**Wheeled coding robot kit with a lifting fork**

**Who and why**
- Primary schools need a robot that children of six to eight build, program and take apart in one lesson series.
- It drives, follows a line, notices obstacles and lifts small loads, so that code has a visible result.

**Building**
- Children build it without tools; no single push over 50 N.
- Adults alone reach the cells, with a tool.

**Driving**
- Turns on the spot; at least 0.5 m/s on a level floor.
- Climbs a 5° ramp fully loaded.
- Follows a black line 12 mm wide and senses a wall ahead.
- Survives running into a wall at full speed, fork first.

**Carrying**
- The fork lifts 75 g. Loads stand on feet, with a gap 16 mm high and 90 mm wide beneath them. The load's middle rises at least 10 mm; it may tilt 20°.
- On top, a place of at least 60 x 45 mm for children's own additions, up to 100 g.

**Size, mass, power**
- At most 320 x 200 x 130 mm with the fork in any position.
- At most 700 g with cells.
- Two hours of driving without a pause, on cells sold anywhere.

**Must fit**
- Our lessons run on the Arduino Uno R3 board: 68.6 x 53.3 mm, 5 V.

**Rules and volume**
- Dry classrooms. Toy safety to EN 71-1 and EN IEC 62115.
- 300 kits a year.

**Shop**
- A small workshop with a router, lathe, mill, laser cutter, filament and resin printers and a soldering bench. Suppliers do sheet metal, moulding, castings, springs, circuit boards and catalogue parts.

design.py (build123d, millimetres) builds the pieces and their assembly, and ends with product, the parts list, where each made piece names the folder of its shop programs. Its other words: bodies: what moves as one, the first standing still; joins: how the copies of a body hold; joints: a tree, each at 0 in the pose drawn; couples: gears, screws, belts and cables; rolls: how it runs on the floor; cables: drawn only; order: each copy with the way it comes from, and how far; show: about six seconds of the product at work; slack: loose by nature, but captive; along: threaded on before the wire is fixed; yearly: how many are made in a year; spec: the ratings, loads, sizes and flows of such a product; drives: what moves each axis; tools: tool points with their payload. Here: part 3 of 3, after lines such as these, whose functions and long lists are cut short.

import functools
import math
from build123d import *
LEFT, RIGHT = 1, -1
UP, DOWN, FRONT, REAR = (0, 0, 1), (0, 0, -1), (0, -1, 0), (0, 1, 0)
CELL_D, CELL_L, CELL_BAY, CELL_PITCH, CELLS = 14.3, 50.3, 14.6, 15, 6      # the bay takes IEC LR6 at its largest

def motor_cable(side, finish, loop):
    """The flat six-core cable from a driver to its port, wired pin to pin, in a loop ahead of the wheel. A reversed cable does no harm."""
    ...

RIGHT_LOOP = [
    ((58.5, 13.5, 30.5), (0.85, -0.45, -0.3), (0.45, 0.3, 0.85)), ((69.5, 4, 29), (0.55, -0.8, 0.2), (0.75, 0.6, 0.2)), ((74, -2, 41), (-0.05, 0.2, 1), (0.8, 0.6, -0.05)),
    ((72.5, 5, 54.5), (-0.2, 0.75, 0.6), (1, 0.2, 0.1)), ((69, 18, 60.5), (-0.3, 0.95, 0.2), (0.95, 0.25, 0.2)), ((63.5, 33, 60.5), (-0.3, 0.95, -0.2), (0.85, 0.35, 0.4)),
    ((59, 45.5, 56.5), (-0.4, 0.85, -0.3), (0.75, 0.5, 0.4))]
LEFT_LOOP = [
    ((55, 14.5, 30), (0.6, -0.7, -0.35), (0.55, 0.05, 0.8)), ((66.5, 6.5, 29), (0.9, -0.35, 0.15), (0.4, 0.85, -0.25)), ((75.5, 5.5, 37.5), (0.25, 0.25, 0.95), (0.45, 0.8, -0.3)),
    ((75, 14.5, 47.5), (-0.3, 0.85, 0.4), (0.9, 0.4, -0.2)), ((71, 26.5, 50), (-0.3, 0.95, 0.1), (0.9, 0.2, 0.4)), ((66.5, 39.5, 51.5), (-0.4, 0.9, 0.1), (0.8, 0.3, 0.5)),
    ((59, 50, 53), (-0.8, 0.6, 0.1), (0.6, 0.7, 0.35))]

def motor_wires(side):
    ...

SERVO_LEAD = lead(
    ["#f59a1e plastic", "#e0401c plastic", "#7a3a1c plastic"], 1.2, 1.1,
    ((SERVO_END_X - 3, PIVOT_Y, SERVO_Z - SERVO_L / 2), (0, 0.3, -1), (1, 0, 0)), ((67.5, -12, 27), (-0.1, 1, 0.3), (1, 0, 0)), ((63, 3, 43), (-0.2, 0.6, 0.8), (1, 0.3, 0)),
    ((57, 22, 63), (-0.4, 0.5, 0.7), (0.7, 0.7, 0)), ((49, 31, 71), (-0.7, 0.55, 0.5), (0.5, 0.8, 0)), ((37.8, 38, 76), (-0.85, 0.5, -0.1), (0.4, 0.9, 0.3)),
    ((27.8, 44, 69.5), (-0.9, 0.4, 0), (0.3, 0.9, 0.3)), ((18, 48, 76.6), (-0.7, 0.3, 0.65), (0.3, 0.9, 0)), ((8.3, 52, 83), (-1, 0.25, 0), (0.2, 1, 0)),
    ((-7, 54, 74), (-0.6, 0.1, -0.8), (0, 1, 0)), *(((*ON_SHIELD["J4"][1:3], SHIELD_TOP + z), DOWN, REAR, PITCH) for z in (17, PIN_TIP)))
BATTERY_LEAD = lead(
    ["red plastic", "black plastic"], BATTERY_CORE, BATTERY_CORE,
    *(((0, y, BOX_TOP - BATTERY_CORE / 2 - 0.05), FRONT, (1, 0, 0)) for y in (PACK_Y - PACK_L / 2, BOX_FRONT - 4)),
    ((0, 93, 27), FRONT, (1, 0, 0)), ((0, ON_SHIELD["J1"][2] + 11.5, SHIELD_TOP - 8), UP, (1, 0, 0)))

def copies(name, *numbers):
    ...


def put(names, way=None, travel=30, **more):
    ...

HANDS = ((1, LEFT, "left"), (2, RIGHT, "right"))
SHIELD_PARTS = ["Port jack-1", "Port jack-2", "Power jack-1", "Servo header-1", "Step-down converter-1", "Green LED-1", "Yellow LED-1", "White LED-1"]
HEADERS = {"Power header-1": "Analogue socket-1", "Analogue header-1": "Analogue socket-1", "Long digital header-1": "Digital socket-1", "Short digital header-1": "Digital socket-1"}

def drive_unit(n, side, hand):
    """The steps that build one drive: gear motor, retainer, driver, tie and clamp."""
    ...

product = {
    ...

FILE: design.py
    # Rails:  battery   six NiMH AA cells, 7.2 V, 1.9 A at rated loads and 2.8 A with all drives stalled: barrel jack J1, 3 A fuse F1,
    #                   MOSFET Q1 against a reversed plug, MOSFET Q2 under switch SW1, which stops all drives
    #         motors    6 V, 3 A, from the step-down converter U2 under switch SW2; 1.1 A a motor at stall; a 0.75 A fuse (F2, F3) guards each port's 1.5 A contact
    #         logic     5 V, 0.2 A, from the step-down converter U3 to the development board's 5 V pin; diode D4 behind U3 keeps the board's USB
    #                   and its own jack from feeding the drives
    #         servo     5 V, 2 A, from the step-down converter U1
    # Right motor: a DRV8837 MOSFET bridge (1.8 A) behind a 74HC157 as its speed gate; port 1 (D4, D5, PWM D6), black flat cable, two wires to the motor's tags.
    # Left motor: the same on port 2 (D7, D8, PWM D3), cream flat cable.
    # Servo: header J4 (D9), three-wire lead.  Sonar: soldered at J5 (D2, A4) behind SW4.  Buzzer: D10; it makes its own tone, and takes no timer.
    # Line sensors: their pins stand in the sockets J6 and J8 (A0, A1) behind SW3.
    "cables": [*motor_cable(LEFT, "#e3cb9a plastic", LEFT_LOOP), *motor_cable(RIGHT, "#1d1d20 plastic", RIGHT_LOOP), *motor_wires(LEFT), *motor_wires(RIGHT),
               *SERVO_LEAD, *BATTERY_LEAD],
    "order": [
        put("Base plate-1"), put(["Caster cup-1", "Caster ball-1"], UP), put(copies("Caster screw", 1, 2), UP),
        put(copies("Caster washer", 1, 2), DOWN), put(copies("Caster nut", 1, 2), DOWN),
        {"group": "rack", "steps": [put("Rack deck-1"), put("Rack upright-1", (1, 0, 0)), put("Rack upright-2", (-1, 0, 0)),
                                    put(copies("Rack band", 1, 2), in_place="wound"), put(copies("Hook-and-loop strap", 1, 2), in_place="wound")]},
        put("@rack", UP), put(copies("Rack foot band", 1, 2), in_place="wound"),
        *drive_unit(*HANDS[0]), *drive_unit(*HANDS[1]),
        {"group": "shield", "steps": [
            put("Shield-1"), put([*HEADERS, *copies("Line socket", 1, 2)], DOWN), put(SHIELD_PARTS, UP), *(put([f"Latching switch-{n}", f"Switch stem-{n}"], UP) for n in (1, 2, 3, 4)),
            put(["Potentiometer-1", "Potentiometer shaft-1"], UP), put("Potentiometer bracket-1", (1, 0, 0)), put("Potentiometer nut-1", (1, 0, 0)),
            put(["Sonar board-1", "Sonar crystal-1", *copies("Sonar can", 1, 2), *copies("Sonar transducer", 1, 2)], UP)]},
        *({"group": f"{hand} line board", "steps": [put([f"Line sensor board-{n}", f"Line sensor trimmer-{n}"]), put(f"Line sensor eye-{n}", DOWN)]} for n, _, hand in HANDS),
        {"group": "line module", "steps": [put("Line sensor holder-1"), *(put(f"@{hand} line board", UP) for _, _, hand in HANDS)]},
        {"group": "controller", "steps": [
            put("Controller case-1"), put(["Development board-1", "Digital socket-1", "Analogue socket-1", "USB socket-1", "Board jack-1", "Processor-1"], UP),
            put(copies("Board screw", 1, 2, 3, 4), UP), put("@shield", UP), put("Sonar cover-1", FRONT), put(copies("Cover screw", 1, 2), FRONT), put("@line module", DOWN)]},
        put("@controller", path=[[0, 0, 12], [0, -20, 0], [0, 0, 50]]),
        # The works ship the servo wall with the servo centred and the left arm screwed on.
        {"group": "servo", "steps": [put("Servo base-1"), put(["Servo case-1", "Servo output-1"], (-1, 0, 0)),
                                     put(copies("Servo nut", 1, 2), (1, 0, 0)), put(copies("Servo screw", 1, 2), (-1, 0, 0))]},
        {"group": "left arm", "steps": [put("Servo arm-1"), put("Servo horn-1", (1, 0, 0)), put(copies("Horn screw", 1, 2), (-1, 0, 0)), put(copies("Horn nut", 1, 2), (1, 0, 0))]},
        {"group": "servo side", "steps": [put("Servo wall-1"), put("@servo", (1, 0, 0)), put(["Upper servo band-1", "Lower servo band-1"], in_place="wound"),
                                          put("@left arm", (-1, 0, 0)), put("Horn centre screw-1", (-1, 0, 0))]},
        {"group": "pivot side", "steps": [put("Tool wall-1"), put("Pivot pin-1", (-1, 0, 0)), put("Pivot sleeve-1", (1, 0, 0)), put("Lock-3", REAR, 15)]},
        {"group": "tool frame", "steps": [
            put("@servo side"), put(copies("Crossbar", 1, 2), (-1, 0, 0)), put("Pivot arm-1", (-1, 0, 0)), put(copies("Fork band", 1, 2), in_place="wound"),
            put("@pivot side", (-1, 0, 0)), put("Bridge-1", REAR), put(copies("Side base", 1, 2), DOWN)]},
        put("@tool frame", path=[[0, 0, 22.5], [0, -5, 0], [0, 0, 35]]),
        {"group": "battery", "steps": [put("Battery base-1"), put(copies("Lid insert", 1, 2), UP), put("Battery holder-1", UP)]},
        put("@battery", path=[[0, 8, 0], [0, 0, -30]]),
        put(copies("Pin", 1, 2), UP, 50), put(copies("Lock", 1, 2), FRONT, 15),
        put(copies("Cell", *range(1, CELLS + 1)), path=[[0, 0, 20], [0, 30, 0]]), put("Battery lid-1", path=[[0, 15, 0], [0, 0, 20]]), put(copies("Lid screw", 1, 2), UP),
        put("Modular plug-1", FRONT, 10), put("Modular plug-3", FRONT, 10), put("Modular plug-2", (1, 0, 0), 15), put("Modular plug-4", (-1, 0, 0), 15),
        put(["Yellow tag-1", "Red tag-1"], UP),  # they are slid onto the cables before the plugs are crimped
        put("Servo plug-1", UP), put("Battery plug-1", REAR, 15),
    ],
    "show": [
        {"move": {"fork": -6}, "seconds": 0.5}, {"move": {"roll": 150}, "seconds": 1.5}, {"move": {"fork": 50}, "seconds": 1},
        {"move": {"roll": 0}, "seconds": 1.5}, {"move": {"fork": -6}, "seconds": 1}, {"move": {"fork": 0}, "seconds": 0.5},
    ],
    # The mass, with the cells, is an estimate; power and hours are for driving without a pause
    "spec": {"grams": 625, "volts": 7.2, "watts": 6, "run_hours": 2, "use": "toy"},
}
